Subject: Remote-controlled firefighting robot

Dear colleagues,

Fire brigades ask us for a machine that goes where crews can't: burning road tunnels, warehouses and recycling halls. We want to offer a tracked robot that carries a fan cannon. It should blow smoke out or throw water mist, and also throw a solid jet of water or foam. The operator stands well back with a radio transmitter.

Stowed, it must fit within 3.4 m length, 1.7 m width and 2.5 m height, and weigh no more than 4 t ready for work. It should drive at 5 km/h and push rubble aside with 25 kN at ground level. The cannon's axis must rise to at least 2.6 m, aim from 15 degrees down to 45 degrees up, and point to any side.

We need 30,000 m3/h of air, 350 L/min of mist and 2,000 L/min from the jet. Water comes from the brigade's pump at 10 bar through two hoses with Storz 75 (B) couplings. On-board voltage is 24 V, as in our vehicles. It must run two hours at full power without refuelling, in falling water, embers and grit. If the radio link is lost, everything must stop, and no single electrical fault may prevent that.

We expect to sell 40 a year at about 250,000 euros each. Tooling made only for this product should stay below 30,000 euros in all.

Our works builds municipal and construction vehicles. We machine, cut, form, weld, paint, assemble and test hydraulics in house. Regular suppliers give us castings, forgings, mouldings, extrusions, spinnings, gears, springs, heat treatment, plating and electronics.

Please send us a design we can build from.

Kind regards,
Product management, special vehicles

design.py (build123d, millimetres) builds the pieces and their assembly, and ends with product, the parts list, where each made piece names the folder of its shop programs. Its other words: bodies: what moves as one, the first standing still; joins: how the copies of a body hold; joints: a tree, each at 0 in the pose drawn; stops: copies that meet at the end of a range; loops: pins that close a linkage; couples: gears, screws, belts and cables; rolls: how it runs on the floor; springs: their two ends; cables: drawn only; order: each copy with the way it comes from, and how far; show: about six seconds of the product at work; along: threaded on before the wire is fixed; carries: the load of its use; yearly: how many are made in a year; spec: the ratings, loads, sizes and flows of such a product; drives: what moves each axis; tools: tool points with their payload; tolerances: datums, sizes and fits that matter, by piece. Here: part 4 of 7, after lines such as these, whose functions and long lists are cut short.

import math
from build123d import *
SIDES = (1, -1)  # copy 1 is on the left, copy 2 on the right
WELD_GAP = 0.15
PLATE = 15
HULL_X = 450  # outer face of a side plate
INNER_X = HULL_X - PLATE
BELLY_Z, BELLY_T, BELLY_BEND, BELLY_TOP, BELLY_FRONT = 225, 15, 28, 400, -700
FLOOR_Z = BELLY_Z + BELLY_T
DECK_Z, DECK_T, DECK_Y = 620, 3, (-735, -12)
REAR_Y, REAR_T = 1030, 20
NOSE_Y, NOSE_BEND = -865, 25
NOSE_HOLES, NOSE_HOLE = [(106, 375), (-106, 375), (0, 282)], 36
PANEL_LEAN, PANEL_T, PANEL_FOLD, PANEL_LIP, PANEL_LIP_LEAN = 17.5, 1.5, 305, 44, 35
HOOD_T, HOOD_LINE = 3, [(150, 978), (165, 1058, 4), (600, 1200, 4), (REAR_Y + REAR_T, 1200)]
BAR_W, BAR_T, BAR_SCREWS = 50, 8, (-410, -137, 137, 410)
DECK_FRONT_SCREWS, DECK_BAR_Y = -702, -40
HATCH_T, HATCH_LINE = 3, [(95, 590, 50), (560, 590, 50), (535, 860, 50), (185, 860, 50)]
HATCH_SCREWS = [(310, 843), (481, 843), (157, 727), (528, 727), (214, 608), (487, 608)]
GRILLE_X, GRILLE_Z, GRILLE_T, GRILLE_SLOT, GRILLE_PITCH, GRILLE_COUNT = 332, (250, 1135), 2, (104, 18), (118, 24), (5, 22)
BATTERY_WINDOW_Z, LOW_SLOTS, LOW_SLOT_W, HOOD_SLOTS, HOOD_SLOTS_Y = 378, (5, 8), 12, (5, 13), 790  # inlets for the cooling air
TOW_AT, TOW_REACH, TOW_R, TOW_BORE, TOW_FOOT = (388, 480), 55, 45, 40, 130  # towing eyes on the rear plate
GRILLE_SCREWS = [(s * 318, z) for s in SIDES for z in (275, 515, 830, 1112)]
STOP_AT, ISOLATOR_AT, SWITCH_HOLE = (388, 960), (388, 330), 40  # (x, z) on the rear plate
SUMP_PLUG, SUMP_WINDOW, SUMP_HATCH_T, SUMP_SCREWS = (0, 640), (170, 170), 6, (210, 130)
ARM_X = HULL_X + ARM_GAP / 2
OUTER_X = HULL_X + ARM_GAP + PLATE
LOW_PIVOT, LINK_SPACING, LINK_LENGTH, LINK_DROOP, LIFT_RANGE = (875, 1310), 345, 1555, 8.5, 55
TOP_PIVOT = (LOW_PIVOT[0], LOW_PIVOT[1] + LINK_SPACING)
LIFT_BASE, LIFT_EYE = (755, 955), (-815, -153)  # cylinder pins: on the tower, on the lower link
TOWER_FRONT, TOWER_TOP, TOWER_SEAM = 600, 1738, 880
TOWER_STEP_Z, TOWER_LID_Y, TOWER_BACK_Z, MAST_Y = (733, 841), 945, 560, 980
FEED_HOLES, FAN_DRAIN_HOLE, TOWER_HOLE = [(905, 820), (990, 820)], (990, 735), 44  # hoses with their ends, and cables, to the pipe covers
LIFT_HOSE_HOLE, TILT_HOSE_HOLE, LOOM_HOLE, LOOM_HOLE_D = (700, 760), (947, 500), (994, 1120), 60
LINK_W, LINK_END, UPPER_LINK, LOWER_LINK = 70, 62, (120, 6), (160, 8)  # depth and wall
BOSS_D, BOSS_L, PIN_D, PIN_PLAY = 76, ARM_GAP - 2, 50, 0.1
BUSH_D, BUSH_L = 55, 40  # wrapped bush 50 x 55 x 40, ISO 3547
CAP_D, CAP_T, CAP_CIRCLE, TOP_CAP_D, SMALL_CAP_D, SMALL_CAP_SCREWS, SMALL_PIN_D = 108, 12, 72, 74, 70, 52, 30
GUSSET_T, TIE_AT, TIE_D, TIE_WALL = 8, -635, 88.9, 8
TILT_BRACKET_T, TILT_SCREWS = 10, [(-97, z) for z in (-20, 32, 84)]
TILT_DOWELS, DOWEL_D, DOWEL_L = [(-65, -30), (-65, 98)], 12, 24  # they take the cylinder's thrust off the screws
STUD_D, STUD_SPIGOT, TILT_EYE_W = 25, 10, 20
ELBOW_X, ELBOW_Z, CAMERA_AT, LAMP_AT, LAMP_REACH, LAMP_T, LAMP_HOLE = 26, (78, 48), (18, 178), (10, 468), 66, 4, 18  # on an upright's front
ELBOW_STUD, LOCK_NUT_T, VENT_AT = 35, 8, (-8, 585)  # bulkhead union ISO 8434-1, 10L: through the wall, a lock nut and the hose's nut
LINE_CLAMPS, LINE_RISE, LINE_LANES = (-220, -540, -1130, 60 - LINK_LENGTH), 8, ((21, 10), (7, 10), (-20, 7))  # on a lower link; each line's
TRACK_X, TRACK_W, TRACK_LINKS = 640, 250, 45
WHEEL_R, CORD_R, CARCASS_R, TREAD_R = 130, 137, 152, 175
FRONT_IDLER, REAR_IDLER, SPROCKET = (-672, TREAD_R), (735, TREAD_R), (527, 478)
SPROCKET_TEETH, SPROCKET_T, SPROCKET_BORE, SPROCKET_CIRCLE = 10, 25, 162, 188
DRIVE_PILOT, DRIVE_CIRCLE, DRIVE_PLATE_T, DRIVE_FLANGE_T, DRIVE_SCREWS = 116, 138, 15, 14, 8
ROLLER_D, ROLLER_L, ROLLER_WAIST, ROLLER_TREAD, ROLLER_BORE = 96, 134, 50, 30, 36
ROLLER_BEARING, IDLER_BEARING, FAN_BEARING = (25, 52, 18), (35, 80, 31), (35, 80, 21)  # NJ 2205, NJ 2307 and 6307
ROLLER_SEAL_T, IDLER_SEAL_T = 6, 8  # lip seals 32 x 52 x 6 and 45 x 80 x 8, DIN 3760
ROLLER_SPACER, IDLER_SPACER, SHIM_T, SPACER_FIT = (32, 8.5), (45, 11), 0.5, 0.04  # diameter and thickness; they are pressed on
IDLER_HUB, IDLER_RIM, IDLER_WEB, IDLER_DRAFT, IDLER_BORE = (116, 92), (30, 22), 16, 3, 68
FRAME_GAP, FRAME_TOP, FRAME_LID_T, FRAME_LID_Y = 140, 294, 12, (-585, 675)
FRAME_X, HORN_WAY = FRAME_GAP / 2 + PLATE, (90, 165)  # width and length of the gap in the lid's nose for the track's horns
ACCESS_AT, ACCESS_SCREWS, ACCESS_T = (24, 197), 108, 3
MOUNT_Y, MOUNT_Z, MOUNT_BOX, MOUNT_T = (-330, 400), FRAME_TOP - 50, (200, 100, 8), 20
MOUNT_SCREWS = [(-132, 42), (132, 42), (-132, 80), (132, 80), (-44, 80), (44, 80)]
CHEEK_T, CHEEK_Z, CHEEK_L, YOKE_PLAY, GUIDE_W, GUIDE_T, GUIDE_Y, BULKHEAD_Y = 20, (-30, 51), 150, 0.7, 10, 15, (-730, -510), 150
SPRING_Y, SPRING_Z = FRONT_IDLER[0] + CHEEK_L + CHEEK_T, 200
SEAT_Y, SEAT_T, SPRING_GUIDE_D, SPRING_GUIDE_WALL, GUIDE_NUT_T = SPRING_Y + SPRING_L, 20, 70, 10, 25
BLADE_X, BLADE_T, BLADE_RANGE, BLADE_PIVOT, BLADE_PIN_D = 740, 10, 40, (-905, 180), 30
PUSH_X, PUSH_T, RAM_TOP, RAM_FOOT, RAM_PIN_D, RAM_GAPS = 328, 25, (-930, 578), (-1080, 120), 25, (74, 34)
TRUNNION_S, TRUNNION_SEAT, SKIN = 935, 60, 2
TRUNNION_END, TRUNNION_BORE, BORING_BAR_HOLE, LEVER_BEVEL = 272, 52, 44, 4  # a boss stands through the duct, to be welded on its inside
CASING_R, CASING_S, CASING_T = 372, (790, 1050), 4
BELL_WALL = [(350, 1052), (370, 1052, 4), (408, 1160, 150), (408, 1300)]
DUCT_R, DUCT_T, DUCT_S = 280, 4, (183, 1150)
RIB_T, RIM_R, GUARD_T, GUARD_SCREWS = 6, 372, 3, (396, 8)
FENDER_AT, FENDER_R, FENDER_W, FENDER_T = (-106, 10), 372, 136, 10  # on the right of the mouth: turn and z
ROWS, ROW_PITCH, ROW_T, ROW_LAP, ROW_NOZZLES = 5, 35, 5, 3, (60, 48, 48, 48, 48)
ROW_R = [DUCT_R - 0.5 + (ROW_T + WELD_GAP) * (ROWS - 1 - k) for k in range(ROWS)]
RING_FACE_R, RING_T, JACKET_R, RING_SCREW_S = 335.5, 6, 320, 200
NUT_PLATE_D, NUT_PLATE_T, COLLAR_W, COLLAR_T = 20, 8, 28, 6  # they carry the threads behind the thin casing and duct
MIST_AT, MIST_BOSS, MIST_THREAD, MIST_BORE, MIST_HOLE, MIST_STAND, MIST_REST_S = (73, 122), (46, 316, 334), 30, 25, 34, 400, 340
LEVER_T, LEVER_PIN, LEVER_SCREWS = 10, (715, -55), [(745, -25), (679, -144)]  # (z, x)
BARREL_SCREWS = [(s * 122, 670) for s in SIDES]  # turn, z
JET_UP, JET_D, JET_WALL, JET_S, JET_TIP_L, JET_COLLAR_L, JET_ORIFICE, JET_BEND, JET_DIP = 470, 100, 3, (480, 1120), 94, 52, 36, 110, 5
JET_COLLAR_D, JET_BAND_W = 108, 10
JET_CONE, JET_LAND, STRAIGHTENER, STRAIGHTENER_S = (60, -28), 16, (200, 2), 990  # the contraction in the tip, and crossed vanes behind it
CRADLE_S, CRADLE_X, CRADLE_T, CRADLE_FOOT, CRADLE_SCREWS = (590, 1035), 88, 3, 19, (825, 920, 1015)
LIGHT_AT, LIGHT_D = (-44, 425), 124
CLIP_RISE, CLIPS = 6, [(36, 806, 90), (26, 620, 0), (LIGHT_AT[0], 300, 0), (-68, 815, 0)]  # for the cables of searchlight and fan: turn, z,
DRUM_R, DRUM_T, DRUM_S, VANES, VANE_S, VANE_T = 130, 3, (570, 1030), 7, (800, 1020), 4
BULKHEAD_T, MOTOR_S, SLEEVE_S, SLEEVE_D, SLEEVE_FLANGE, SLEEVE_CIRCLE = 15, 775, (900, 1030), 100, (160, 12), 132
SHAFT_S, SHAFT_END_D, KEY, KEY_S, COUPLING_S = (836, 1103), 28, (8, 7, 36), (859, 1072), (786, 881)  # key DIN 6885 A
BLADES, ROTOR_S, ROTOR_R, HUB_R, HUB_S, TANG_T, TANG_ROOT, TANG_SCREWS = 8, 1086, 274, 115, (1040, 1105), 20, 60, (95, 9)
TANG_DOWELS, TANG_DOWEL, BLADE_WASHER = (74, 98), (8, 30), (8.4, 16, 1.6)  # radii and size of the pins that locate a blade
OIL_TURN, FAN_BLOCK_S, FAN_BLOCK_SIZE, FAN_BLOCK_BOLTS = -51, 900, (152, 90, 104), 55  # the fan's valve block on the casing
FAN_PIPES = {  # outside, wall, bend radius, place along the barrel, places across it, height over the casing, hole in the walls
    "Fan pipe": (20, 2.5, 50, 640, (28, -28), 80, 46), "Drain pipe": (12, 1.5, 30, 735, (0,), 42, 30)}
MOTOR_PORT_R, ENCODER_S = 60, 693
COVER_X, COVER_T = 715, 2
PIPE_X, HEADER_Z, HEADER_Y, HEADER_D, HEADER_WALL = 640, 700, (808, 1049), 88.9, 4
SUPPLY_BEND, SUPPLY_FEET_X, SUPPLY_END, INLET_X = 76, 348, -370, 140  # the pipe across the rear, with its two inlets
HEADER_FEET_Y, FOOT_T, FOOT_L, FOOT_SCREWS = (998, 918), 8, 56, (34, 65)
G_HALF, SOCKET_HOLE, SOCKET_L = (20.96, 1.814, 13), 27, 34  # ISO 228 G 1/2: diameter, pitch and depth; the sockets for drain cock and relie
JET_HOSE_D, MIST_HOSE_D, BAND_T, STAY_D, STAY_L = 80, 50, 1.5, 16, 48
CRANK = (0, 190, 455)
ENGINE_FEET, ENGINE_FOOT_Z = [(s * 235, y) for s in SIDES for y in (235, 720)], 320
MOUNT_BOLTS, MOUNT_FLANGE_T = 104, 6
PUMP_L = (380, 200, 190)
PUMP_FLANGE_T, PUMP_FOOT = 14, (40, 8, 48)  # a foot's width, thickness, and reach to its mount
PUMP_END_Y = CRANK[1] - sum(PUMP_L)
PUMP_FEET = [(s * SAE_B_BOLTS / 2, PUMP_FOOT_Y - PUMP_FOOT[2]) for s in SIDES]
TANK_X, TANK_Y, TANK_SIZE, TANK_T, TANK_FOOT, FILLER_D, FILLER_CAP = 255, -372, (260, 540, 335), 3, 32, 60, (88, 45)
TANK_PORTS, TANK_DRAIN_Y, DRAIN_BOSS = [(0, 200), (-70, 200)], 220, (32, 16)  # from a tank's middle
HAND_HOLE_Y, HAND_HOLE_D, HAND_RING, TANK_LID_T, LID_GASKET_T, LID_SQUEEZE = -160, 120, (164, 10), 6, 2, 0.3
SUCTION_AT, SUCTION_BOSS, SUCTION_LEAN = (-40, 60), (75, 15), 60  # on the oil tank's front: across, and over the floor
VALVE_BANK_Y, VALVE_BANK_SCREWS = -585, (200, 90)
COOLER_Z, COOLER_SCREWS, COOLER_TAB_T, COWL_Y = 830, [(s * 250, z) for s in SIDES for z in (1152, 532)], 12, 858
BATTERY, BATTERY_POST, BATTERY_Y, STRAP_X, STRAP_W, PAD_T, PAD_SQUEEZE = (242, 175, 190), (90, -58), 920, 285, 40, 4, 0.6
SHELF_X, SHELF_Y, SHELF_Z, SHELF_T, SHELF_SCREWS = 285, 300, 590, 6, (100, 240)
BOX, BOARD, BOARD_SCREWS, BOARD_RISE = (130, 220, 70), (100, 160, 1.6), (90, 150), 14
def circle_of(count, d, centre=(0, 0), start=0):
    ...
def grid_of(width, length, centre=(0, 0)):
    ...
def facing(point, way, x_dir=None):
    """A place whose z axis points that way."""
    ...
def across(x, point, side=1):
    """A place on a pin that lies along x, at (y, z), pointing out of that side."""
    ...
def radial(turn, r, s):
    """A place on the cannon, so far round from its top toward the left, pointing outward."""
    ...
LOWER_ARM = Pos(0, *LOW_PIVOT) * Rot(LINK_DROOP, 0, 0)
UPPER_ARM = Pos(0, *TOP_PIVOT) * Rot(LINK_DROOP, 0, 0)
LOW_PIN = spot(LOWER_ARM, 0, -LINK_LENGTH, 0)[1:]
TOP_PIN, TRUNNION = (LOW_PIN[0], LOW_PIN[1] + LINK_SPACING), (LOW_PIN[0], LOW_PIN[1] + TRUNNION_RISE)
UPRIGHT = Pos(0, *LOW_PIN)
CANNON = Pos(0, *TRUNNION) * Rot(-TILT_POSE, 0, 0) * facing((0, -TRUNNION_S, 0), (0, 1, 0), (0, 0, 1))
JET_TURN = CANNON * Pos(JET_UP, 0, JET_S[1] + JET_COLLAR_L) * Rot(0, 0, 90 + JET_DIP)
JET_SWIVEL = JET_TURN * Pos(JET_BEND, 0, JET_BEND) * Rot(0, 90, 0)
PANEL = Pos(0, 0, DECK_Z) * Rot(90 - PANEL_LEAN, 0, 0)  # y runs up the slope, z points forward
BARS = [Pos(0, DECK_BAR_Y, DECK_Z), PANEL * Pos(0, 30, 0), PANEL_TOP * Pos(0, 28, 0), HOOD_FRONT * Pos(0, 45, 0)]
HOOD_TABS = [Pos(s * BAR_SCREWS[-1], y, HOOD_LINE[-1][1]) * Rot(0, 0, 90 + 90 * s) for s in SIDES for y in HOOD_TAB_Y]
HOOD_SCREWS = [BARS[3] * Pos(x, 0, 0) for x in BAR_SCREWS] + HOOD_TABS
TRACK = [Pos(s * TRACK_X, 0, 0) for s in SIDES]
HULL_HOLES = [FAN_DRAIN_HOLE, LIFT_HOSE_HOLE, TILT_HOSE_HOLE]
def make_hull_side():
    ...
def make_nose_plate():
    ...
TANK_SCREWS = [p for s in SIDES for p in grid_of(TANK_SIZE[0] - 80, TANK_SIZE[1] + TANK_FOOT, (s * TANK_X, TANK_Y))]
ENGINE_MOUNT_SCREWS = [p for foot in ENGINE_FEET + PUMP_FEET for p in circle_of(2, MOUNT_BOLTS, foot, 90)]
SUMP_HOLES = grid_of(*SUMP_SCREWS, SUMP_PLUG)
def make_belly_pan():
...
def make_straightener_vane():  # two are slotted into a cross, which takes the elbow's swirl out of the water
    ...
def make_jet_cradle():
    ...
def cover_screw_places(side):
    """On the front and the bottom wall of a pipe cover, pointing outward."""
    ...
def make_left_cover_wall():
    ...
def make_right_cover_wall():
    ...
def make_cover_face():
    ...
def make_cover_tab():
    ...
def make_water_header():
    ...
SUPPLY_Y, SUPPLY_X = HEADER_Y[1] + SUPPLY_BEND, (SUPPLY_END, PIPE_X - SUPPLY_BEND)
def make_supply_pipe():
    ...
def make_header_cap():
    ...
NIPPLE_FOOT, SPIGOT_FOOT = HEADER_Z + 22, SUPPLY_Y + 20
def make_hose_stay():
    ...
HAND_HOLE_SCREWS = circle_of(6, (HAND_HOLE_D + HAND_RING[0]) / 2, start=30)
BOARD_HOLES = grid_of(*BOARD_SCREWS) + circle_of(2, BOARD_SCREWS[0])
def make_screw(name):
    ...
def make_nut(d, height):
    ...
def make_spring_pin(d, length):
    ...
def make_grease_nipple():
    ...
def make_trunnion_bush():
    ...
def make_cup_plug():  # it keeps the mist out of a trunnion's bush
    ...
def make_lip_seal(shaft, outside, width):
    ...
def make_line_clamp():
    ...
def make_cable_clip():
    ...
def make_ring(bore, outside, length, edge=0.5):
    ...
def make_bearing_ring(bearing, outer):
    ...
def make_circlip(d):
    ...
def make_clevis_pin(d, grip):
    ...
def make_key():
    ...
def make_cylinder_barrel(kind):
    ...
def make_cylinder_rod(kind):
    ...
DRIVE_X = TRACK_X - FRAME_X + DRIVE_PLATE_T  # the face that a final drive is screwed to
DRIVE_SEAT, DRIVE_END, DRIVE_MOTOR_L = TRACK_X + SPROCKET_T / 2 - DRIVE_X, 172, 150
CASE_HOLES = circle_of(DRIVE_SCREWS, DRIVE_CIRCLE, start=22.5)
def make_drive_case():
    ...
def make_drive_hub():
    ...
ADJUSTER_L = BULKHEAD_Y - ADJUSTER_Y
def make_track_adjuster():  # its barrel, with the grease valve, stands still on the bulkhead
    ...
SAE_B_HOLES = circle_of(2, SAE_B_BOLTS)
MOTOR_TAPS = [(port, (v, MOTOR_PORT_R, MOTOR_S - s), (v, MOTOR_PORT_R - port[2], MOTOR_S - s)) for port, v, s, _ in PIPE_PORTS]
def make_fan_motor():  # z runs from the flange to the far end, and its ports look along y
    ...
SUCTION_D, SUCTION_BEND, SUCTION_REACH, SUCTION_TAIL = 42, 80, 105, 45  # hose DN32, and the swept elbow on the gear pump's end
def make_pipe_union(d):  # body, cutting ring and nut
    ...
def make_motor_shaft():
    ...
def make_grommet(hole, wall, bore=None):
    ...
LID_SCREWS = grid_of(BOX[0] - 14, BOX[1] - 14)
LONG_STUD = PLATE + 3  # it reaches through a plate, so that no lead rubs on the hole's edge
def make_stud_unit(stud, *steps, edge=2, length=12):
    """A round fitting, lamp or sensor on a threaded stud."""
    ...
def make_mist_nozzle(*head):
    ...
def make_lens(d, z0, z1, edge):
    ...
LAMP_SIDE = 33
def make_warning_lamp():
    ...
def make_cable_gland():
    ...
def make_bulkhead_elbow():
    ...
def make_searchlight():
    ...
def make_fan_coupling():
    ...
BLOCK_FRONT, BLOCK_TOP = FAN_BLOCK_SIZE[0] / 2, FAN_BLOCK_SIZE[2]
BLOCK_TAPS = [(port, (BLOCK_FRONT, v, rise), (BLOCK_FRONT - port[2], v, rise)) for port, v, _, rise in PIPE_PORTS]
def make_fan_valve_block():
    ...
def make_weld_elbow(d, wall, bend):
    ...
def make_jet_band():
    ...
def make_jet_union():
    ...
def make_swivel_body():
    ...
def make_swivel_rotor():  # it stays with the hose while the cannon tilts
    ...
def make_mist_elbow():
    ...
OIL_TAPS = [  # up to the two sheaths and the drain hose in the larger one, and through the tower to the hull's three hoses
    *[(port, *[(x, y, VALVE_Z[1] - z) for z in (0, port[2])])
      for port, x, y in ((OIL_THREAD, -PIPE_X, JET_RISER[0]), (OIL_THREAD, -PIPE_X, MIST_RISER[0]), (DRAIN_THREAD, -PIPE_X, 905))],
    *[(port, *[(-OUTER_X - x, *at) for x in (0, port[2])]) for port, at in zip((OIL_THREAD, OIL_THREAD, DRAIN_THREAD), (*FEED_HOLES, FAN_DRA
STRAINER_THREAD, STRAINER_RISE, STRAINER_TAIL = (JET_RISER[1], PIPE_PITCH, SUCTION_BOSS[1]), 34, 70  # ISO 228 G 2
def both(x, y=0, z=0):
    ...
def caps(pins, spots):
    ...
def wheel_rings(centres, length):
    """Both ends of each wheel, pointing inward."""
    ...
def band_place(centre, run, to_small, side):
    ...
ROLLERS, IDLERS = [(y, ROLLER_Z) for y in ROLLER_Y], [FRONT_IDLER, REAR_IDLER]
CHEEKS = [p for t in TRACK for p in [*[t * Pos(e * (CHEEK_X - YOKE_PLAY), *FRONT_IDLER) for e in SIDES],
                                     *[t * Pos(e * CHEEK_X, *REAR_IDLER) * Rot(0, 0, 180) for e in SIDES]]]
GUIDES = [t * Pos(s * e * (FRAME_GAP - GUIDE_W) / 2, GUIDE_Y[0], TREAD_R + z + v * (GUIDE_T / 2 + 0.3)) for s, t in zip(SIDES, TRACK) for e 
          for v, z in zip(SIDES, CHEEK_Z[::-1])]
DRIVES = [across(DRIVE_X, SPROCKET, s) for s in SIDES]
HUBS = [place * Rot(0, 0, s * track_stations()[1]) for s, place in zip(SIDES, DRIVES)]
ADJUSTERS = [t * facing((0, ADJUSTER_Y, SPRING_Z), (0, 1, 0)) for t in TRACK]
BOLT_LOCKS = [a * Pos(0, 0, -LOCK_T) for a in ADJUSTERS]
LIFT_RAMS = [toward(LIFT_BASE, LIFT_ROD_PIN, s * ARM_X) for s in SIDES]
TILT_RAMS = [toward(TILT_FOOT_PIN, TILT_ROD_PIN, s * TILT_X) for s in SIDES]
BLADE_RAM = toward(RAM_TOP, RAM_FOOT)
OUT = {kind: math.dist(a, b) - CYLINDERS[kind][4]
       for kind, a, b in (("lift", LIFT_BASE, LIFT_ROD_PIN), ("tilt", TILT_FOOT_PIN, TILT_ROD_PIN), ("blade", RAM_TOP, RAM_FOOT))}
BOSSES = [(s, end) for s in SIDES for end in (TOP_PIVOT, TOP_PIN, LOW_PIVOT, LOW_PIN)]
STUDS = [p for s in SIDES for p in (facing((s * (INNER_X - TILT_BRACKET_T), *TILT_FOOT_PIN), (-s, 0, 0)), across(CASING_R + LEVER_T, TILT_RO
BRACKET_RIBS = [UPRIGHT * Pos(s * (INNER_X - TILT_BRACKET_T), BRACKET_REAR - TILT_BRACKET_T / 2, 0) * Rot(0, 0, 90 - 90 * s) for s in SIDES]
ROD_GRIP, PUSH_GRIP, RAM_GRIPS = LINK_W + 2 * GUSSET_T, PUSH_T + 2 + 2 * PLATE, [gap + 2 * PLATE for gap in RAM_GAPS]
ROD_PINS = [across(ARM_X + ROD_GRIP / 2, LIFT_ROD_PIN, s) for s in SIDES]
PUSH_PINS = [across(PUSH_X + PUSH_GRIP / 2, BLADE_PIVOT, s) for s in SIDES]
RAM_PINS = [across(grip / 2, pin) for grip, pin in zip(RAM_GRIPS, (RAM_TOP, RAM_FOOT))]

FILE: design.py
FRONTS = [UPRIGHT * Pos(s * ARM_X, FRONT_Y, 0) for s in SIDES]
ELBOWS = [f * facing((s * ELBOW_X, 0, z), (0, -1, 0), (s, 0, 0)) for s, f in zip(SIDES, FRONTS) for z in ELBOW_Z]
CAMERA, LAMP = FRONTS[0] * facing((CAMERA_AT[0], 0, CAMERA_AT[1]), (0, -1, 0)), FRONTS[0] * facing((LAMP_AT[0], -LAMP_REACH, LAMP_AT[1]), (0, -1, 0))
LINE_CLAMP_PLACES = [LOWER_ARM * Pos(s * ARM_X, y, LOWER_LINK[0] / 2) * Rot(0, 0, 90 - 90 * s) for s in SIDES for y in LINE_CLAMPS]
GLANDS = [UPRIGHT * Pos(s * ARM_X + GLAND_AT[0], GLAND_AT[1], LID_Z) for s in SIDES]
LIGHT = CANNON * Rot(0, 0, LIGHT_AT[0])
MIST = CANNON * radial(MIST_AT[0], MIST_BOSS[2], MIST_AT[1])
CLIP_PLACES = [CANNON * on_barrel(turn, s) * Rot(0, 0, twist) for turn, s, twist in CLIPS]
NUT_PLATE_R = math.sqrt((CASING_R - CASING_T) ** 2 - (NUT_PLATE_D / 2) ** 2) - NUT_PLATE_T  # inside the casing
CRADLE_PLATES, BLOCK_PLATES = ([CANNON * radial(turn, NUT_PLATE_R, s) for turn, s in spots] for spots in (CRADLE_HOLES, BLOCK_SCREWS))
BARREL_PLATES = [CANNON * on_barrel(turn, s) * Pos(0, 0, -SKIN - WELD_GAP - NUT_PLATE_T) for turn, s in BARREL_SCREWS]
TRUNNION_BOSSES = [across(TRUNNION_END, TRUNNION, s) for s in SIDES]
ARM_PINS = [across(OUTER_X, pin, s) * Rot(0, 0, turn) for s in SIDES for pin, turn in ((LOW_PIVOT, 30), (LOW_PIN, 0), (TOP_PIN, 0))]
TOP_PINS, CYLINDER_PINS = [across(-INNER_X, TOP_PIVOT, -s) for s in SIDES], [across(OUTER_X, LIFT_BASE, s) * Rot(0, 0, 90) for s in SIDES]
NIPPLES = ([p * Pos(0, 0, CAP_T) for p in ARM_PINS + TOP_PINS + CYLINDER_PINS]
           + [p * radial(0, BOSS_D / 2, TRUNNION_BOSS_L - BUSH_L / 2) for p in TRUNNION_BOSSES])
INLETS = [facing((s * INLET_X, SPIGOT_FOOT, HEADER_Z), (0, 1, 0)) for s in SIDES]
SOCKETS = [facing((0, SUPPLY_Y, HEADER_Z + v * (HEADER_D / 2 - HEADER_WALL)), (0, 0, v), (-v, 0, 0)) for v in SIDES]
RELIEF_VALVE, DRAIN_COCK = (p * Pos(0, 0, SOCKET_L) for p in SOCKETS)
HEADER_FEET = ([Pos(PIPE_X, y, HEADER_Z) * Rot(90 - 90 * e, 0, 0) for e, y in zip(SIDES, HEADER_FEET_Y)]
               + [Pos(s * SUPPLY_FEET_X, SUPPLY_Y, HEADER_Z) * Rot(0, 0, 90) * Rot(90 + 90 * s, 0, 0) for s in SIDES])
HOOD_INLET = Pos(0, HOOD_SLOTS_Y, HOOD_LINE[-1][1] + HOOD_T)
FAN_BLOCK, OIL_LINE = CANNON * radial(OIL_TURN, CASING_R, FAN_BLOCK_S), CANNON * Rot(0, 0, OIL_TURN)
MOTOR_SEAT = OIL_LINE * Pos(0, 0, MOTOR_S) * Rot(0, 0, 90)
FAN_MOTOR = MOTOR_SEAT * Rot(180, 0, 0)
MOTOR_UNIONS = [FAN_MOTOR * facing(mouth, (0, 1, 0), (0, 0, 1)) for _, mouth, _ in MOTOR_TAPS]
BLOCK_UNIONS = [FAN_BLOCK * facing(mouth, (1, 0, 0), (0, 0, 1)) for _, mouth, _ in BLOCK_TAPS]
IN_DUCT = [CANNON * radial(turn, DUCT_R - 1, s) * Rot(180, 0, 0) for _, turn, s in pipe_holes(DUCT_R)]
ON_CONE = [CANNON * on_barrel(turn, s) for _, turn, s in CONE_PIPE_HOLES]

NOZZLES = [[radial(turn, ROW_R[row] - ROW_T, z) * Rot(180, 0, 0) for turn, z in nozzle_spots(row)] for row in range(ROWS)]
PUMPS = [facing((0, CRANK[1] - sum(PUMP_L[:k]), CRANK[2]), (0, -1, 0)) for k in range(3)]
ENGINE_MOUNTS = [Pos(x, y, FLOOR_Z) for x, y in ENGINE_FEET + PUMP_FEET]
TANKS = both(TANK_X, TANK_Y, FLOOR_Z + 2 * TANK_T + TANK_SIZE[2] / 2)
TANK_FITTINGS = [t * Pos(*p, TANK_SIZE[2] / 2) for t in TANKS for p in TANK_PORTS]
TANK_ENDS = [Pos(s * TANK_X, TANK_Y + e * TANK_SIZE[1] / 2, FLOOR_Z) * Rot(0, 0, 90 - 90 * e) for s in SIDES for e in SIDES]
HAND_HOLES = [t * Pos(0, HAND_HOLE_Y, TANK_SIZE[2] / 2) for t in TANKS]
TANK_LIDS = [p * Pos(0, 0, LID_GASKET_T - LID_SQUEEZE) for p in HAND_HOLES]
DRAIN_BOSSES = [t * Pos(0, TANK_DRAIN_Y, TANK_T - TANK_SIZE[2] / 2) * Rot(180, 0, 0) for t in TANKS]
STRAINER = facing((SUCTION_AT[0] - TANK_X, PUMP_END_Y - SUCTION_REACH + STRAINER_RISE, FLOOR_Z + SUCTION_AT[1]), (0, -1, 0)) * Rot(0, 0, SUCTION_LEAN)
SHELVES = both((INNER_X + SHELF_X) / 2, SHELF_Y, SHELF_Z)
SWITCHES = [facing((x, REAR_Y + REAR_T, z), (0, 1, 0)) for x, z in (STOP_AT, ISOLATOR_AT)]
MASTS = both(ARM_X, MAST_Y, TOWER_TOP - 8)
PLUS_POST = Pos(BATTERY[0] / 2 + BATTERY_POST[0], BATTERY_Y + BATTERY_POST[1], FLOOR_Z + BATTERY[2])
FEED_ENDS, DRAIN_ENDS = [facing(tap[1], (1, 0, 0)) for tap in OIL_TAPS[3:5]], [Pos(*OIL_TAPS[2][1]), facing(OIL_TAPS[5][1], (1, 0, 0))]
COVER_SCREW_PLACES = [p for s in SIDES for p in cover_screw_places(s)]
STAY_REACH = STAY_L + BAND_T + 0.5 + JET_HOSE_D / 2
FREE_BANDS = [  # middle of the large hose, its direction, and the way to the small one
    ((638, 579, 1527), (0.08, -0.76, -0.64), (0, 41, -52)),
    ((700, 77, 1102), (0.12, -0.92, -0.37), (0, 25, -61)),
    ((690, -377, 1440), (-0.16, 0, 0.99), (12, -66, 0))]
STAYS = [  # side, foot, the hoses' direction, and the way to the small one
    (1, (OUTER_X, 950, 1425), (0, -0.27, 0.96), (-50, -44, -15)),
    (-1, (OUTER_X, 950, 1425), (0, -0.32, 0.95), (0, -1, 0)), (-1, (ARM_X + LINK_W / 2, 335, 1270), (0, -0.68, -0.73), (1, 0, 0))]
BANDS = [band_place(*run, 1) for run in FREE_BANDS] + [band_place((x + STAY_REACH, y, z), run, to_small, s) for s, (x, y, z), run, to_small in STAYS]
GROMMETS = {  # hole, wall, and the place of each copy, pointing to the side that it is put in from
    "Nose grommet": (NOSE_HOLE, PLATE, [facing((x, NOSE_Y, z), (0, -1, 0)) for x, z in NOSE_HOLES]),
    "Hull grommet": (TOWER_HOLE, PLATE, [across(-INNER_X, p, -s) for s in SIDES for p in HULL_HOLES]),
    "Tower grommet": (LOOM_HOLE_D, PLATE, [across(-INNER_X, p, -s) for s in SIDES for p in (LOOM_HOLE, *FEED_HOLES)] + [across(OUTER_X, FEED_HOLES[1])]),
    "Filler collar": (FILLER_CAP[0] + 6, DECK_T, both(TANK_X, TANK_Y, DECK_Z + DECK_T)),
    "Upright grommet": (LAMP_HOLE, PLATE, [LAMP * Pos(0, 0, -LAMP_REACH)]),
    "Switch grommet": (SWITCH_HOLE, REAR_T, SWITCHES),
    "Large duct grommet": (FAN_PIPES["Fan pipe"][-1], 5, IN_DUCT[:2]),
    "Small duct grommet": (FAN_PIPES["Drain pipe"][-1], 5, [CANNON * radial(OIL_TURN, DRUM_R, ENCODER_S), *IN_DUCT[2:]]),
    "Large cone grommet": (FAN_PIPES["Fan pipe"][-1], 3, ON_CONE[:2]),
    "Small cone grommet": (FAN_PIPES["Drain pipe"][-1], 3, ON_CONE[2:])}
PIPE_GROMMETS = {f"{size} {wall} grommet": bore for wall in ("duct", "cone")  # their bores; they are slit
                 for size, bore in (("Large", FAN_PIPES["Fan pipe"][0] + 2), ("Small", FAN_PIPES["Drain pipe"][0] + 1))}
ON_TRACK = lambda *places: [t * p for t in TRACK for p in places]

SCREWS = {  # size, and the place of each copy
    "Deck screw": ("ISO7380 M8x12", [Pos(x, y, DECK_Z + DECK_T) for y in (DECK_FRONT_SCREWS, DECK_BAR_Y) for x in BAR_SCREWS]),
    "Panel screw": ("ISO7380 M8x10", [bar * Pos(x, 0, PANEL_T) for bar in BARS[1:3] for x in BAR_SCREWS]),
    "Hood screw": ("ISO7380 M8x12", [p * Pos(0, 0, HOOD_T) for p in HOOD_SCREWS]),
    "Hatch screw": ("ISO7380 M8x12", [across(HULL_X + HATCH_T, p, s) for s in SIDES for p in HATCH_SCREWS]),
    "Grille screw": ("ISO7380 M8x12", [facing((x, REAR_Y + REAR_T + GRILLE_T, z), (0, 1, 0)) for x, z in GRILLE_SCREWS]),
    "Cover screw": ("ISO7380 M8x10", COVER_SCREW_PLACES),
    "Tower cap screw": ("ISO4762 M8x25", caps([LOW_PIVOT], circle_of(6, CAP_CIRCLE, start=30))),
    "Top cap screw": ("ISO4762 M10x30", [across(OUTER_X + CAP_T, TOP_PIVOT, s) for s in SIDES]),
    "Cylinder cap screw": ("ISO4762 M8x25", caps([LIFT_BASE], circle_of(2, SMALL_CAP_SCREWS, start=90))),
    "Upright cap screw": ("ISO4762 M8x25", caps([LOW_PIN, TOP_PIN, TRUNNION], circle_of(6, CAP_CIRCLE))),
    "Bracket screw": ("ISO4762 M10x25", [UPRIGHT * facing((s * (INNER_X - TILT_BRACKET_T), *p), (-s, 0, 0)) for s in SIDES for p in TILT_SCREWS]),
    "Roller bolt": ("ISO4017 M12x35", ON_TRACK(*[across(FRAME_X, p, e) for e in SIDES for p in ROLLERS])),
    "Access screw": ("ISO4017 M10x16", [across(TRACK_X + FRAME_X + ACCESS_T, p, s) for s in SIDES for p in ACCESS_HOLES]),
    "Mount bolt": ("ISO4017 M16x35", [facing((s * (INNER_X - BELLY_T), y + u, MOUNT_Z + v), (-s, 0, 0)) for s in SIDES for y in MOUNT_Y
                                      for u, v in MOUNT_SCREWS]),
    "Drive screw": ("ISO4762 M10x35", [d * Pos(*p, -DRIVE_PLATE_T) * Rot(180, 0, 0) for d in DRIVES for p in CASE_HOLES]),
    "Sprocket screw": ("ISO4762 M10x35", [h * Pos(*p, DRIVE_SEAT + DRIVE_FLANGE_T) for h in HUBS for p in circle_of(SPROCKET_TEETH, SPROCKET_CIRCLE)]),
    "Axle set screw": ("ISO4026 M8x12", [c * Rot(180, 0, 0) * Pos(0, 0, IDLER_BEARING[0] / 2 + 12) for c in CHEEKS]),
    "Recoil bolt": ("ISO4017 M20x180", BOLT_LOCKS),
    "Seat screw": ("ISO4762 M8x50", [a * Pos(*p, 10) for a in ADJUSTERS for p in SEAT_SCREWS]),
    "Engine bolt": ("ISO4017 M12x30", [Pos(x, y, ENGINE_FOOT_Z + 15) for x, y in ENGINE_FEET]),
    "Engine mount bolt": ("ISO4017 M10x20", [Pos(*p, FLOOR_Z + MOUNT_FLANGE_T) for p in ENGINE_MOUNT_SCREWS]),
    "Sump hatch screw": ("ISO7380 M8x16", [Pos(*p, BELLY_Z - SUMP_HATCH_T) * Rot(180, 0, 0) for p in SUMP_HOLES]),
    "Hand hole screw": ("ISO4762 M8x20", [lid * Pos(*p, TANK_LID_T) for lid in TANK_LIDS for p in HAND_HOLE_SCREWS]),
    "Pump bolt": ("ISO4017 M12x30", [pump * Pos(*p, PUMP_FLANGE_T) for pump in PUMPS[:2] for p in SAE_B_HOLES]),
    "Gear pump bolt": ("ISO4017 M12x40", [PUMPS[2] * Pos(*p, PUMP_FLANGE_T + PUMP_FOOT[1]) for p in SAE_B_HOLES]),
    "Pump foot bolt": ("ISO4017 M12x25", [Pos(*p, ENGINE_FOOT_Z + PUMP_FOOT[1]) for p in PUMP_FEET]),
    "Tank bolt": ("ISO4017 M10x16", [Pos(*p, FLOOR_Z + TANK_T) for p in TANK_SCREWS]),
    "Strap bolt": ("ISO4017 M10x16", both(STRAP_X, BATTERY_Y, FLOOR_Z + TANK_T)),
    "Cooler bolt": ("ISO4017 M10x35", [facing((x, REAR_Y + REAR_T, z), (0, 1, 0)) for x, z in COOLER_SCREWS]),
    "Header bolt": ("ISO4017 M10x20", [across(OUTER_X + FOOT_T, p, s) for s in SIDES for p in HEADER_SCREWS]),
    "Supply pipe bolt": ("ISO4017 M10x25", [facing((x, REAR_Y + REAR_T + FOOT_T, z), (0, 1, 0)) for x, z in SUPPLY_SCREWS]),
    "Valve bank screw": ("ISO4762 M10x20", [Pos(*p, FLOOR_Z + 10) for p in grid_of(*VALVE_BANK_SCREWS, (0, VALVE_BANK_Y))]),
    "Box screw": ("ISO7380 M6x10", [shelf * Pos(*p, 4) for shelf in SHELVES for p in grid_of(*SHELF_SCREWS)]),
    "Switch screw": ("ISO7380 M6x10", [place * Pos(0, v, 4) for place in SWITCHES for v in (-42, 42)]),
    "Board screw": ("ISO4762 M3x8", [SHELVES[0] * Pos(*p, BOARD_RISE + BOARD[2]) for p in BOARD_HOLES]),
    "Lid screw": ("ISO4762 M4x12", [SHELVES[0] * Pos(*p, BOX[2] + 4) for p in LID_SCREWS]),
    "Ring screw": ("ISO7380 M6x16", [CANNON * radial(turn, ROW_R[-1] - ROW_T, RING_SCREW_S) * Rot(180, 0, 0) for turn in RING_SCREW_TURNS]),
    "Cradle screw": ("ISO7380 M6x16", [CANNON * radial(turn, CASING_R + CRADLE_T, z) for turn, z in CRADLE_HOLES]),
    "Barrel screw": ("ISO7380 M8x10", [CANNON * on_barrel(*p) for p in BARREL_SCREWS]),
    "Lever screw": ("ISO7380 M8x10", [CANNON * facing((x, s * (CASING_R + LEVER_T), z), (0, s, 0)) for s in SIDES for z, x in LEVER_SCREWS[:1]]),
    # This one lies flush, since the tilt cylinder passes over it
    "Lever plug": ("ISO4026 M8x10", [CANNON * facing((x, s * (CASING_R + LEVER_T), z), (0, s, 0)) for s in SIDES for z, x in LEVER_SCREWS[1:]]),
    "Guard screw": ("ISO7380 M6x10", [CANNON * Pos(*p, BELL_WALL[-1][1] + GUARD_T) for p in GUARD_HOLES]),
    "Drum screw": ("ISO7380 M6x10", [CANNON * Pos(*p, DRUM_S[0] - SKIN) * Rot(180, 0, 0) for p in DRUM_SCREWS]),
    "Block screw": ("ISO4762 M8x120", [FAN_BLOCK * Pos(s * FAN_BLOCK_BOLTS, 0, BLOCK_TOP) for s in SIDES]),
    "Light screw": ("ISO4762 M8x20", [LIGHT * facing((r, RIB_T, s), (0, 1, 0)) for r, s in LIGHT_BOLTS]),
    "Motor screw": ("ISO4762 M12x30", [FAN_MOTOR * Pos(*p, PUMP_FLANGE_T) for p in SAE_B_HOLES]),
    "Sleeve screw": ("ISO4762 M8x25", [CANNON * Pos(*p, SLEEVE_S[1] + CASING_T) for p in SLEEVE_SCREWS]),
    "Blade screw": ("ISO4762 M8x40", [CANNON * Pos(*p, HUB_FACE + TANG_T + ROW_T + BLADE_WASHER[2]) for p in TANG_HOLES]),
    "Coupling set screw": ("ISO4026 M8x12", [CANNON * radial(180, SHAFT_END_D / 2 + 12, KEY_S[0])]),
    "Hub screw": ("ISO4762 M10x25", [CANNON * Pos(0, 0, HUB_S[1] + ROW_T)]),
}


def copies(piece, places):
    return [place * piece for place in places]


def screws(name):
    return copies(make_screw(SCREWS[name][0]), SCREWS[name][1])


def grommets(name):
    return copies(make_grommet(*GROMMETS[name][:2], PIPE_GROMMETS.get(name)), GROMMETS[name][2])


def on_cannon(*s):
    return [CANNON * Pos(0, 0, z) for z in s]


if __name__ == "__main__":
    assembly = Compound(children=[
        *copies(make_hull_side(), both(HULL_X - PLATE / 2)),  # Hull side
        make_nose_plate(),  # Nose plate-1
        make_belly_pan(),  # Belly pan-1
        Pos(0, 0, BELLY_Z) * make_sump_hatch(),  # Sump hatch-1
        Pos(0, REAR_Y, 0) * make_rear_plate(),  # Rear plate-1
        *copies(make_towing_eye(), both(TOW_AT[0], REAR_Y + REAR_T, TOW_AT[1])),  # Towing eye
        *copies(make_cross_bar(), BARS),  # Cross bar
        *copies(make_shelf(), [SHELVES[0], SHELVES[1] * Rot(0, 0, 180)]),  # Shelf
        *copies(make_tower_inner_plate(), both(HULL_X - PLATE / 2)),  # Tower inner plate
        *copies(make_tower_outer_plate(), both(OUTER_X - PLATE / 2)),  # Tower outer plate
        *copies(make_tower_back(), both(ARM_X, REAR_Y, TOWER_BACK_Z)),  # Tower back
        *copies(make_tower_step(), both(ARM_X, TOWER_FRONT + 8, TOWER_STEP_Z[0])),  # Tower step
        *copies(make_tower_lid(), both(ARM_X, 0, TOWER_TOP - 8)),  # Tower lid
        *copies(make_nose_lug(), [Pos(s * PUSH_X + e * (PUSH_GRIP - PLATE) / 2, 0, 0) for s in SIDES for e in SIDES]),  # Nose lug
        *copies(make_ram_lug(), both((RAM_GAPS[0] + PLATE) / 2)),  # Ram lug
        *copies(make_cover_tab(), [p * Pos(0, 0, -COVER_T) * Rot(0, 0, 180 * (k > 1)) for k, p in enumerate(COVER_SCREW_PLACES)] + HOOD_TABS),  # Cover tab
        Pos(0, 0, DECK_Z) * make_deck_cover(),  # Deck cover-1
        PANEL * make_louvre_panel(),  # Louvre panel-1
        make_hood(),  # Hood-1
        HOOD_INLET * make_inlet_curb(),  # Inlet curb-1
        HOOD_INLET * make_rain_cap(),  # Rain cap-1
        *copies(make_side_hatch(), both(HULL_X + HATCH_T / 2)),  # Side hatch
        Pos(0, REAR_Y + REAR_T, 0) * make_rear_grille(),  # Rear grille-1
        make_left_cover_wall(),  # Left cover wall-1
        make_right_cover_wall(),  # Right cover wall-1
        *copies(make_cover_face(), both(COVER_X - COVER_T / 2)),  # Cover face

        *copies(make_rubber_track(), TRACK),  # Rubber track
        *copies(make_frame_plate(), [t * Pos(s * e * (FRAME_X - PLATE / 2), 0, 0) for s, t in zip(SIDES, TRACK) for e in SIDES]),  # Frame plate
        *copies(make_frame_lid(), ON_TRACK(Pos(0, 0, FRAME_TOP))),  # Frame lid
        *copies(make_frame_bulkhead(), ON_TRACK(Pos(0, BULKHEAD_Y, 0))),  # Frame bulkhead
        *copies(make_guide_bar(), GUIDES),  # Guide bar
        *copies(make_access_cover(), both(TRACK_X + FRAME_X + ACCESS_T / 2)),  # Access cover
        *copies(make_mount_stub(), [Pos(s * (INNER_X + MOUNT_T + STUB_L / 2), y, MOUNT_Z) for s in SIDES for y in MOUNT_Y]),  # Mount stub
        *copies(make_mount_flange(), [Pos(s * (INNER_X + MOUNT_T / 2), y, MOUNT_Z) for s in SIDES for y in MOUNT_Y]),  # Mount flange
        *copies(make_drive_plate(), both(DRIVE_X - DRIVE_PLATE_T / 2)),  # Drive plate
        *copies(make_drive_rib(), [Pos(s * (TRACK_X - FRAME_X), RIB_Y, 0) * Rot(0, 0, 90 - 90 * s) for s in SIDES]),  # Drive rib
        *copies(make_drive_case(), DRIVES),  # Final drive case
        *copies(make_drive_hub(), HUBS),  # Final drive hub
        *copies(make_sprocket(), [h * Pos(0, 0, DRIVE_SEAT - SPROCKET_T / 2) for h in HUBS]),  # Sprocket
        *copies(make_track_roller(), ON_TRACK(*[across(0, c) for c in ROLLERS])),  # Track roller
        *copies(make_roller_axle(), ON_TRACK(*[across(0, c) for c in ROLLERS])),  # Roller axle
        *copies(make_bearing_ring(ROLLER_BEARING, False), wheel_rings(ROLLERS, ROLLER_SPAN)),  # Roller bearing inner ring
        *copies(make_bearing_ring(ROLLER_BEARING, True), wheel_rings(ROLLERS, ROLLER_SPAN)),  # Roller bearing outer ring
        *copies(make_roller_spacer(), wheel_rings(ROLLERS, ROLLER_SPAN + 2 * ROLLER_SPACER[1])),  # Roller spacer
        *copies(make_lip_seal(ROLLER_SPACER[0], ROLLER_BEARING[1], ROLLER_SEAL_T), wheel_rings(ROLLERS, ROLLER_L)),  # Roller seal
        *copies(make_idler(), ON_TRACK(*[across(0, c) for c in IDLERS])),  # Idler
        *copies(make_idler_axle(), ON_TRACK(*[across(0, c) for c in IDLERS])),  # Idler axle
        *copies(make_bearing_ring(IDLER_BEARING, False), wheel_rings(IDLERS, IDLER_SPAN)),  # Idler bearing inner ring
        *copies(make_bearing_ring(IDLER_BEARING, True), wheel_rings(IDLERS, IDLER_SPAN)),  # Idler bearing outer ring
        *copies(make_idler_spacer(), wheel_rings(IDLERS, IDLER_SPAN + 2 * IDLER_SPACER[1])),  # Idler spacer

        *copies(make_lip_seal(IDLER_SPACER[0], IDLER_BEARING[1], IDLER_SEAL_T), wheel_rings(IDLERS, IDLER_HUB[1])),  # Idler seal
        *copies(make_ring(IDLER_BEARING[0] + 0.1, IDLER_SPACER[0], SHIM_T, 0), wheel_rings([REAR_IDLER], IDLER_SPAN + 2 * (IDLER_SPACER[1] + SHIM_T))),  # Idler shim
        *copies(make_idler_cheek(), CHEEKS),  # Idler cheek
        *copies(make_yoke_plate(), ON_TRACK(Pos(0, SPRING_Y - CHEEK_T, TREAD_R))),  # Yoke plate
        *copies(make_spring_guide(), ON_TRACK(facing((0, SPRING_Y, SPRING_Z), (0, 1, 0)))),  # Spring guide
        *copies(make_guide_nut(), ON_TRACK(facing((0, SPRING_Y + SPRING_GUIDE_L, SPRING_Z), (0, 1, 0)))),  # Guide nut
        *copies(make_recoil_spring(), ON_TRACK(facing((0, SPRING_Y, SPRING_Z), (0, 1, 0)))),  # Recoil spring
        *copies(make_spring_seat(), [p * Pos(0, 0, -SEAT_T) for p in BOLT_LOCKS]),  # Spring seat
        *copies(make_bolt_lock(), BOLT_LOCKS),  # Bolt lock
        *copies(make_track_adjuster(), ADJUSTERS),  # Track adjuster
        *copies(make_nut(20, 18), [a * Pos(0, 0, ADJUSTER_L + GUIDE_T) for a in ADJUSTERS]),  # Adjuster nut

        make_mouldboard(),  # Mouldboard-1
        make_blade_back(),  # Blade back-1
        EDGE_PLACE * Pos(0, -25.3, 0) * make_cutting_edge(),  # Cutting edge-1
        *copies(make_blade_end(), both(BLADE_X + PLATE / 2)),  # Blade end
        *copies(make_push_arm(), both(PUSH_X)),  # Push arm
        *copies(make_blade_lug(), both((RAM_GAPS[1] + PLATE) / 2)),  # Blade lug
        *copies(make_ring(BLADE_PIN_D + 0.05, BLADE_PIN_D + 4, 20), [across(PUSH_X - 10, BLADE_PIVOT, s) for s in SIDES]),  # Blade bush
        *copies(make_clevis_pin(BLADE_PIN_D, PUSH_GRIP), PUSH_PINS),  # Blade pin
        *copies(make_circlip(BLADE_PIN_D), [p * Pos(0, 0, -PUSH_GRIP - 2.05) for p in PUSH_PINS]),  # Blade pin circlip
        BLADE_RAM * make_cylinder_barrel("blade"),  # Blade cylinder barrel-1
        BLADE_RAM * Pos(0, 0, OUT["blade"]) * make_cylinder_rod("blade"),  # Blade cylinder rod-1
        RAM_PINS[0] * make_clevis_pin(RAM_PIN_D, RAM_GRIPS[0]),  # Upper ram pin-1
        RAM_PINS[1] * make_clevis_pin(RAM_PIN_D, RAM_GRIPS[1]),  # Lower ram pin-1
        *copies(make_circlip(RAM_PIN_D), [p * Pos(0, 0, -grip - 1.75) for p, grip in zip(RAM_PINS, RAM_GRIPS)]),  # Ram pin circlip

        *copies(make_upper_link_half(), [UPPER_ARM * Pos(s * ARM_X, 0, 0) * Rot(0, 90 - 90 * s * e, 0) for s in SIDES for e in SIDES]),  # Upper link half
        *copies(make_lower_link_half(), [LOWER_ARM * Pos(s * ARM_X, 0, 0) * Rot(0, 90 - 90 * s * e, 0) for s in SIDES for e in SIDES]),  # Lower link half
        *copies(make_link_boss(), [across(ARM_X - BOSS_L / 2, end, s) for s, end in BOSSES]),  # Link boss
        *copies(make_ring(PIN_D, BUSH_D, BUSH_L), [facing((s * (ARM_X + e * BOSS_L / 2), *end), (-s * e, 0, 0)) for s, end in BOSSES for e in SIDES]),  # Link bush
        *copies(make_gusset(), [LOWER_ARM * Pos(s * (ARM_X + e * (LINK_W + GUSSET_T) / 2), 0, 0) for s in SIDES for e in SIDES]),  # Gusset
        LOWER_ARM * Pos(0, TIE_AT, 0) * make_arm_tie(),  # Arm tie-1
        *copies(make_line_clamp(), LINE_CLAMP_PLACES),  # Line clamp
        *copies(make_hose_stay(), [across(foot[0], foot[1:], s) for s, foot, _, _ in STAYS]),  # Hose stay
        *copies(make_arm_pin(), ARM_PINS),  # Arm pin
        *copies(make_top_pin(), TOP_PINS),  # Top pin
        *copies(make_top_cap(), [across(OUTER_X, TOP_PIVOT, s) for s in SIDES]),  # Top cap
        *copies(make_cylinder_pin(), CYLINDER_PINS),  # Cylinder pin
        *copies(make_grease_nipple(), NIPPLES),  # Grease nipple
        *copies(make_cylinder_barrel("lift"), LIFT_RAMS),  # Lift cylinder barrel
        *copies(make_cylinder_rod("lift"), [p * Pos(0, 0, OUT["lift"]) for p in LIFT_RAMS]),  # Lift cylinder rod
        *copies(make_clevis_pin(SMALL_PIN_D, ROD_GRIP), ROD_PINS),  # Rod pin
        *copies(make_circlip(SMALL_PIN_D), [p * Pos(0, 0, -ROD_GRIP - 2.05) for p in ROD_PINS]),  # Rod pin circlip

        *copies(make_upright_outer_plate(), both(OUTER_X - PLATE / 2, *LOW_PIN)),  # Upright outer plate
        *copies(make_upright_inner_plate(), both(HULL_X - PLATE / 2, *LOW_PIN)),  # Upright inner plate
        FRONTS[0] * make_left_upright_front(),  # Left upright front-1
        FRONTS[1] * make_right_upright_front(),  # Right upright front-1
        *copies(make_upright_lid(), both(ARM_X, LOW_PIN[0], LOW_PIN[1] + LID_Z)),  # Upright lid
        FRONTS[0] * Pos(0, -LAMP_REACH, LAMP_AT[1]) * make_lamp_bracket(),  # Lamp bracket-1
        *copies(make_tilt_bracket(), both(INNER_X - TILT_BRACKET_T / 2, *LOW_PIN)),  # Tilt bracket
        *copies(make_bracket_rib(), BRACKET_RIBS),  # Bracket rib
        *copies(make_spring_pin(DOWEL_D, DOWEL_L), [UPRIGHT * across(INNER_X - TILT_BRACKET_T, p, s) for s in SIDES for p in TILT_DOWELS]),  # Bracket dowel
        *copies(make_cylinder_stud(), STUDS),  # Cylinder stud
        *copies(make_circlip(STUD_D), [p * Pos(0, 0, STUD_GROOVE + 0.1) for p in STUDS]),  # Stud circlip
        *copies(make_cylinder_barrel("tilt"), TILT_RAMS),  # Tilt cylinder barrel
        *copies(make_cylinder_rod("tilt"), [p * Pos(0, 0, OUT["tilt"]) for p in TILT_RAMS]),  # Tilt cylinder rod
        *copies(make_trunnion_pin(), [across(OUTER_X, TRUNNION, s) for s in SIDES]),  # Trunnion pin
        *copies(make_bulkhead_elbow(), ELBOWS),  # Bulkhead elbow
        *copies(make_nut(16, LOCK_NUT_T), [p * Pos(0, 0, -PLATE - LOCK_NUT_T) for p in ELBOWS]),  # Bulkhead nut
        *copies(make_cable_gland(), GLANDS),  # Cable gland
        CAMERA * make_stud_unit(16, (62, 0, 26), (40, 26, 34), (22, 34, 40), length=LONG_STUD),  # Camera-1
        LAMP * make_warning_lamp(),  # Warning lamp-1
        LAMP * facing((LAMP_SIDE, 0, 24), (1, 0, 0)) * make_lens(30, 0, 9, 6),  # Warning lamp lens-1
        LAMP * Pos(0, 0, -LAMP_T - 8) * make_nut(16, 8),  # Lamp nut-1

        CANNON * make_nose_cone(),  # Nose cone-1
        CANNON * make_barrel_cone(),  # Barrel cone-1
        CANNON * make_fan_casing(),  # Fan casing-1
        CANNON * make_inlet_bell(),  # Inlet bell-1
        CANNON * make_inlet_ring(),  # Inlet ring-1
        CANNON * make_fan_duct(),  # Fan duct-1
        CANNON * make_duct_collar(),  # Duct collar-1
        *copies(make_duct_rib(), on_cannon(CASING_S[0] + 2, CASING_S[1] - RIB_T)),  # Duct rib
        *copies(make_small_nut_plate(), CRADLE_PLATES),  # Small nut plate
        *copies(make_large_nut_plate(), BLOCK_PLATES + BARREL_PLATES),  # Large nut plate
        *copies(make_bell_rim(), on_cannon(BELL_WALL[-1][1] - RIB_T)),  # Bell rim
        *copies(make_inlet_guard(), on_cannon(BELL_WALL[-1][1])),  # Inlet guard
        CANNON * make_lip_guard(),  # Lip guard-1
        CANNON * Rot(0, 0, FENDER_AT[0]) * Pos(0, 0, FENDER_AT[1]) * make_nose_fender(),  # Nose fender-1
        *copies(make_trunnion_boss(), TRUNNION_BOSSES),  # Trunnion boss
        *copies(make_trunnion_bush(), [across(INNER_X - 1 - BUSH_L, TRUNNION, s) for s in SIDES]),  # Trunnion bush
        *copies(make_cup_plug(), [p * Pos(0, 0, 1) for p in TRUNNION_BOSSES]),  # Trunnion plug
        *copies(make_tilt_lever(), [CANNON * Pos(0, s * (CASING_R + LEVER_T / 2), 0) for s in SIDES]),  # Tilt lever
        CANNON * make_first_nozzle_band(),  # First nozzle band-1
        CANNON * make_second_nozzle_band(),  # Second nozzle band-1
        CANNON * make_third_nozzle_band(),  # Third nozzle band-1
        CANNON * make_fourth_nozzle_band(),  # Fourth nozzle band-1
        CANNON * make_fifth_nozzle_band(),  # Fifth nozzle band-1
        CANNON * make_ring_face(),  # Ring face-1
        CANNON * make_ring_jacket(),  # Ring jacket-1
        *copies(make_ring_back(), on_cannon(ROWS * ROW_PITCH)),  # Ring back
        CANNON * radial(MIST_AT[0], MIST_BOSS[1], MIST_AT[1]) * make_mist_boss(),  # Mist boss-1
        *copies(make_mist_nozzle((15, 0, 3), (9, 3, 8)), [CANNON * p for p in NOZZLES[0]]),  # Front nozzle
        *copies(make_mist_nozzle((18, 0, 2)), [CANNON * p for row in NOZZLES[1:] for p in row]),  # Mist nozzle
        MIST * make_mist_elbow(),  # Mist elbow-1
        CANNON * radial(MIST_AT[0], REST_R, MIST_REST_S) * make_hose_rest(),  # Hose rest-1
        LIGHT * make_light_lug(),  # Light lug-1
        *copies(make_cable_clip(), CLIP_PLACES),  # Cable clip
        LIGHT * Pos(LIGHT_AT[1], 0, 0) * make_searchlight(),  # Searchlight-1
        LIGHT * Pos(LIGHT_AT[1], 0, -2) * make_ring(LIGHT_D - 8, LIGHT_D, 14, 1),  # Searchlight ring-1
        CANNON * make_jet_cradle(),  # Jet cradle-1
        CANNON * Pos(JET_UP, 0, JET_S[0]) * make_jet_pipe(),  # Jet pipe-1
        CANNON * Pos(JET_UP, 0, JET_S[0]) * make_jet_tip(),  # Jet tip-1
        CANNON * Pos(JET_UP, 0, JET_S[1]) * make_jet_collar(),  # Jet collar-1
        CANNON * Pos(JET_UP, 0, JET_S[1] + JET_COLLAR_L - JET_BAND_W - 2) * make_jet_band(),  # Jet band-1
        *copies(make_straightener_vane(), [CANNON * Pos(JET_UP, 0, STRAIGHTENER_S) * Rot(0, 0, 45 + 90 * k) * Rot(180 * k, 0, 0) for k in (0, 1)]),  # Straightener vane
        JET_TURN * make_weld_elbow(JET_D, JET_WALL, JET_BEND),  # Jet elbow-1
        JET_SWIVEL * make_jet_union(),  # Jet union-1
        JET_SWIVEL * make_swivel_body(),  # Jet swivel body-1
        JET_SWIVEL * make_swivel_rotor(),  # Jet swivel rotor-1
        FAN_BLOCK * make_fan_valve_block(),  # Fan valve block-1
        *copies(make_fan_pipe(), [OIL_LINE * Pos(0, v, 0) for v in FAN_PIPES["Fan pipe"][4]]),  # Fan pipe
        OIL_LINE * make_drain_pipe(),  # Drain pipe-1
        *copies(make_pipe_union(FAN_PIPES["Fan pipe"][0]), MOTOR_UNIONS[:2] + BLOCK_UNIONS[:2]),  # Large pipe union
        *copies(make_pipe_union(FAN_PIPES["Drain pipe"][0]), MOTOR_UNIONS[2:] + BLOCK_UNIONS[2:]),  # Small pipe union

        CANNON * make_motor_drum(),  # Motor drum-1
        *copies(make_stator_vane(), [CANNON * Rot(0, 0, turn) for turn in VANE_TURNS]),  # Stator vane
        MOTOR_SEAT * make_motor_bulkhead(),  # Motor bulkhead-1
        *copies(make_spindle_bulkhead(), on_cannon(SLEEVE_SEAT - BULKHEAD_T)),  # Spindle bulkhead
        *copies(make_drum_ring(), on_cannon(DRUM_S[0])),  # Drum ring
        *copies(make_drum_cover(), on_cannon(DRUM_S[0] - SKIN)),  # Drum cover
        FAN_MOTOR * make_fan_motor(),  # Fan motor-1
        FAN_MOTOR * make_motor_shaft(),  # Fan motor shaft-1
        *copies(make_fan_coupling(), on_cannon(COUPLING_S[0])),  # Fan coupling
        *copies(make_bearing_sleeve(), on_cannon(SLEEVE_MID)),  # Bearing sleeve
        *copies(make_bearing_cap(), on_cannon(SLEEVE_S[1])),  # Bearing cap
        *copies(make_bearing_ring(FAN_BEARING, False), on_cannon(SLEEVE_S[0], SLEEVE_S[1] - FAN_BEARING[2])),  # Fan bearing inner ring
        *copies(make_bearing_ring(FAN_BEARING, True), on_cannon(SLEEVE_S[0], SLEEVE_S[1] - FAN_BEARING[2])),  # Fan bearing outer ring
        CANNON * make_fan_shaft(),  # Fan shaft-1
        *copies(make_key(), [CANNON * Pos(SHAFT_END_D / 2 - KEY_DEPTH[0], 0, z) for z in KEY_S]),  # Key
        CANNON * make_fan_hub(),  # Fan hub-1
        *copies(make_fan_blade(), [CANNON * Pos(0, 0, ROTOR_S) * Rot(0, 0, 360 * k / BLADES) for k in range(BLADES)]),  # Fan blade
        *copies(make_spring_pin(*TANG_DOWEL), [CANNON * Pos(*p, HUB_FACE - TANG_DOWEL[1] / 2) for p in DOWEL_HOLES]),  # Blade dowel
        *copies(make_clamp_disc(), on_cannon(HUB_FACE + TANG_T)),  # Clamp disc
        *copies(make_ring(*BLADE_WASHER, 0), [CANNON * Pos(*p, HUB_FACE + TANG_T + ROW_T) for p in TANG_HOLES]),  # Balance washer
        *copies(make_shaft_washer(), on_cannon(HUB_S[1])),  # Shaft washer

        Pos(PIPE_X, 0, HEADER_Z) * make_water_header(),  # Water header-1
        facing((PIPE_X, HEADER_Y[1], HEADER_Z), (0, 1, 0), (-1, 0, 0)) * make_weld_elbow(HEADER_D, HEADER_WALL, SUPPLY_BEND),  # Supply elbow-1
        facing((0, SUPPLY_Y, HEADER_Z), (0, 1, 0)) * make_supply_pipe(),  # Supply pipe-1
        *copies(make_header_cap(), [facing((PIPE_X, HEADER_Y[0], HEADER_Z), (0, -1, 0)), facing((SUPPLY_END, SUPPLY_Y, HEADER_Z), (-1, 0, 0))]),  # Header cap
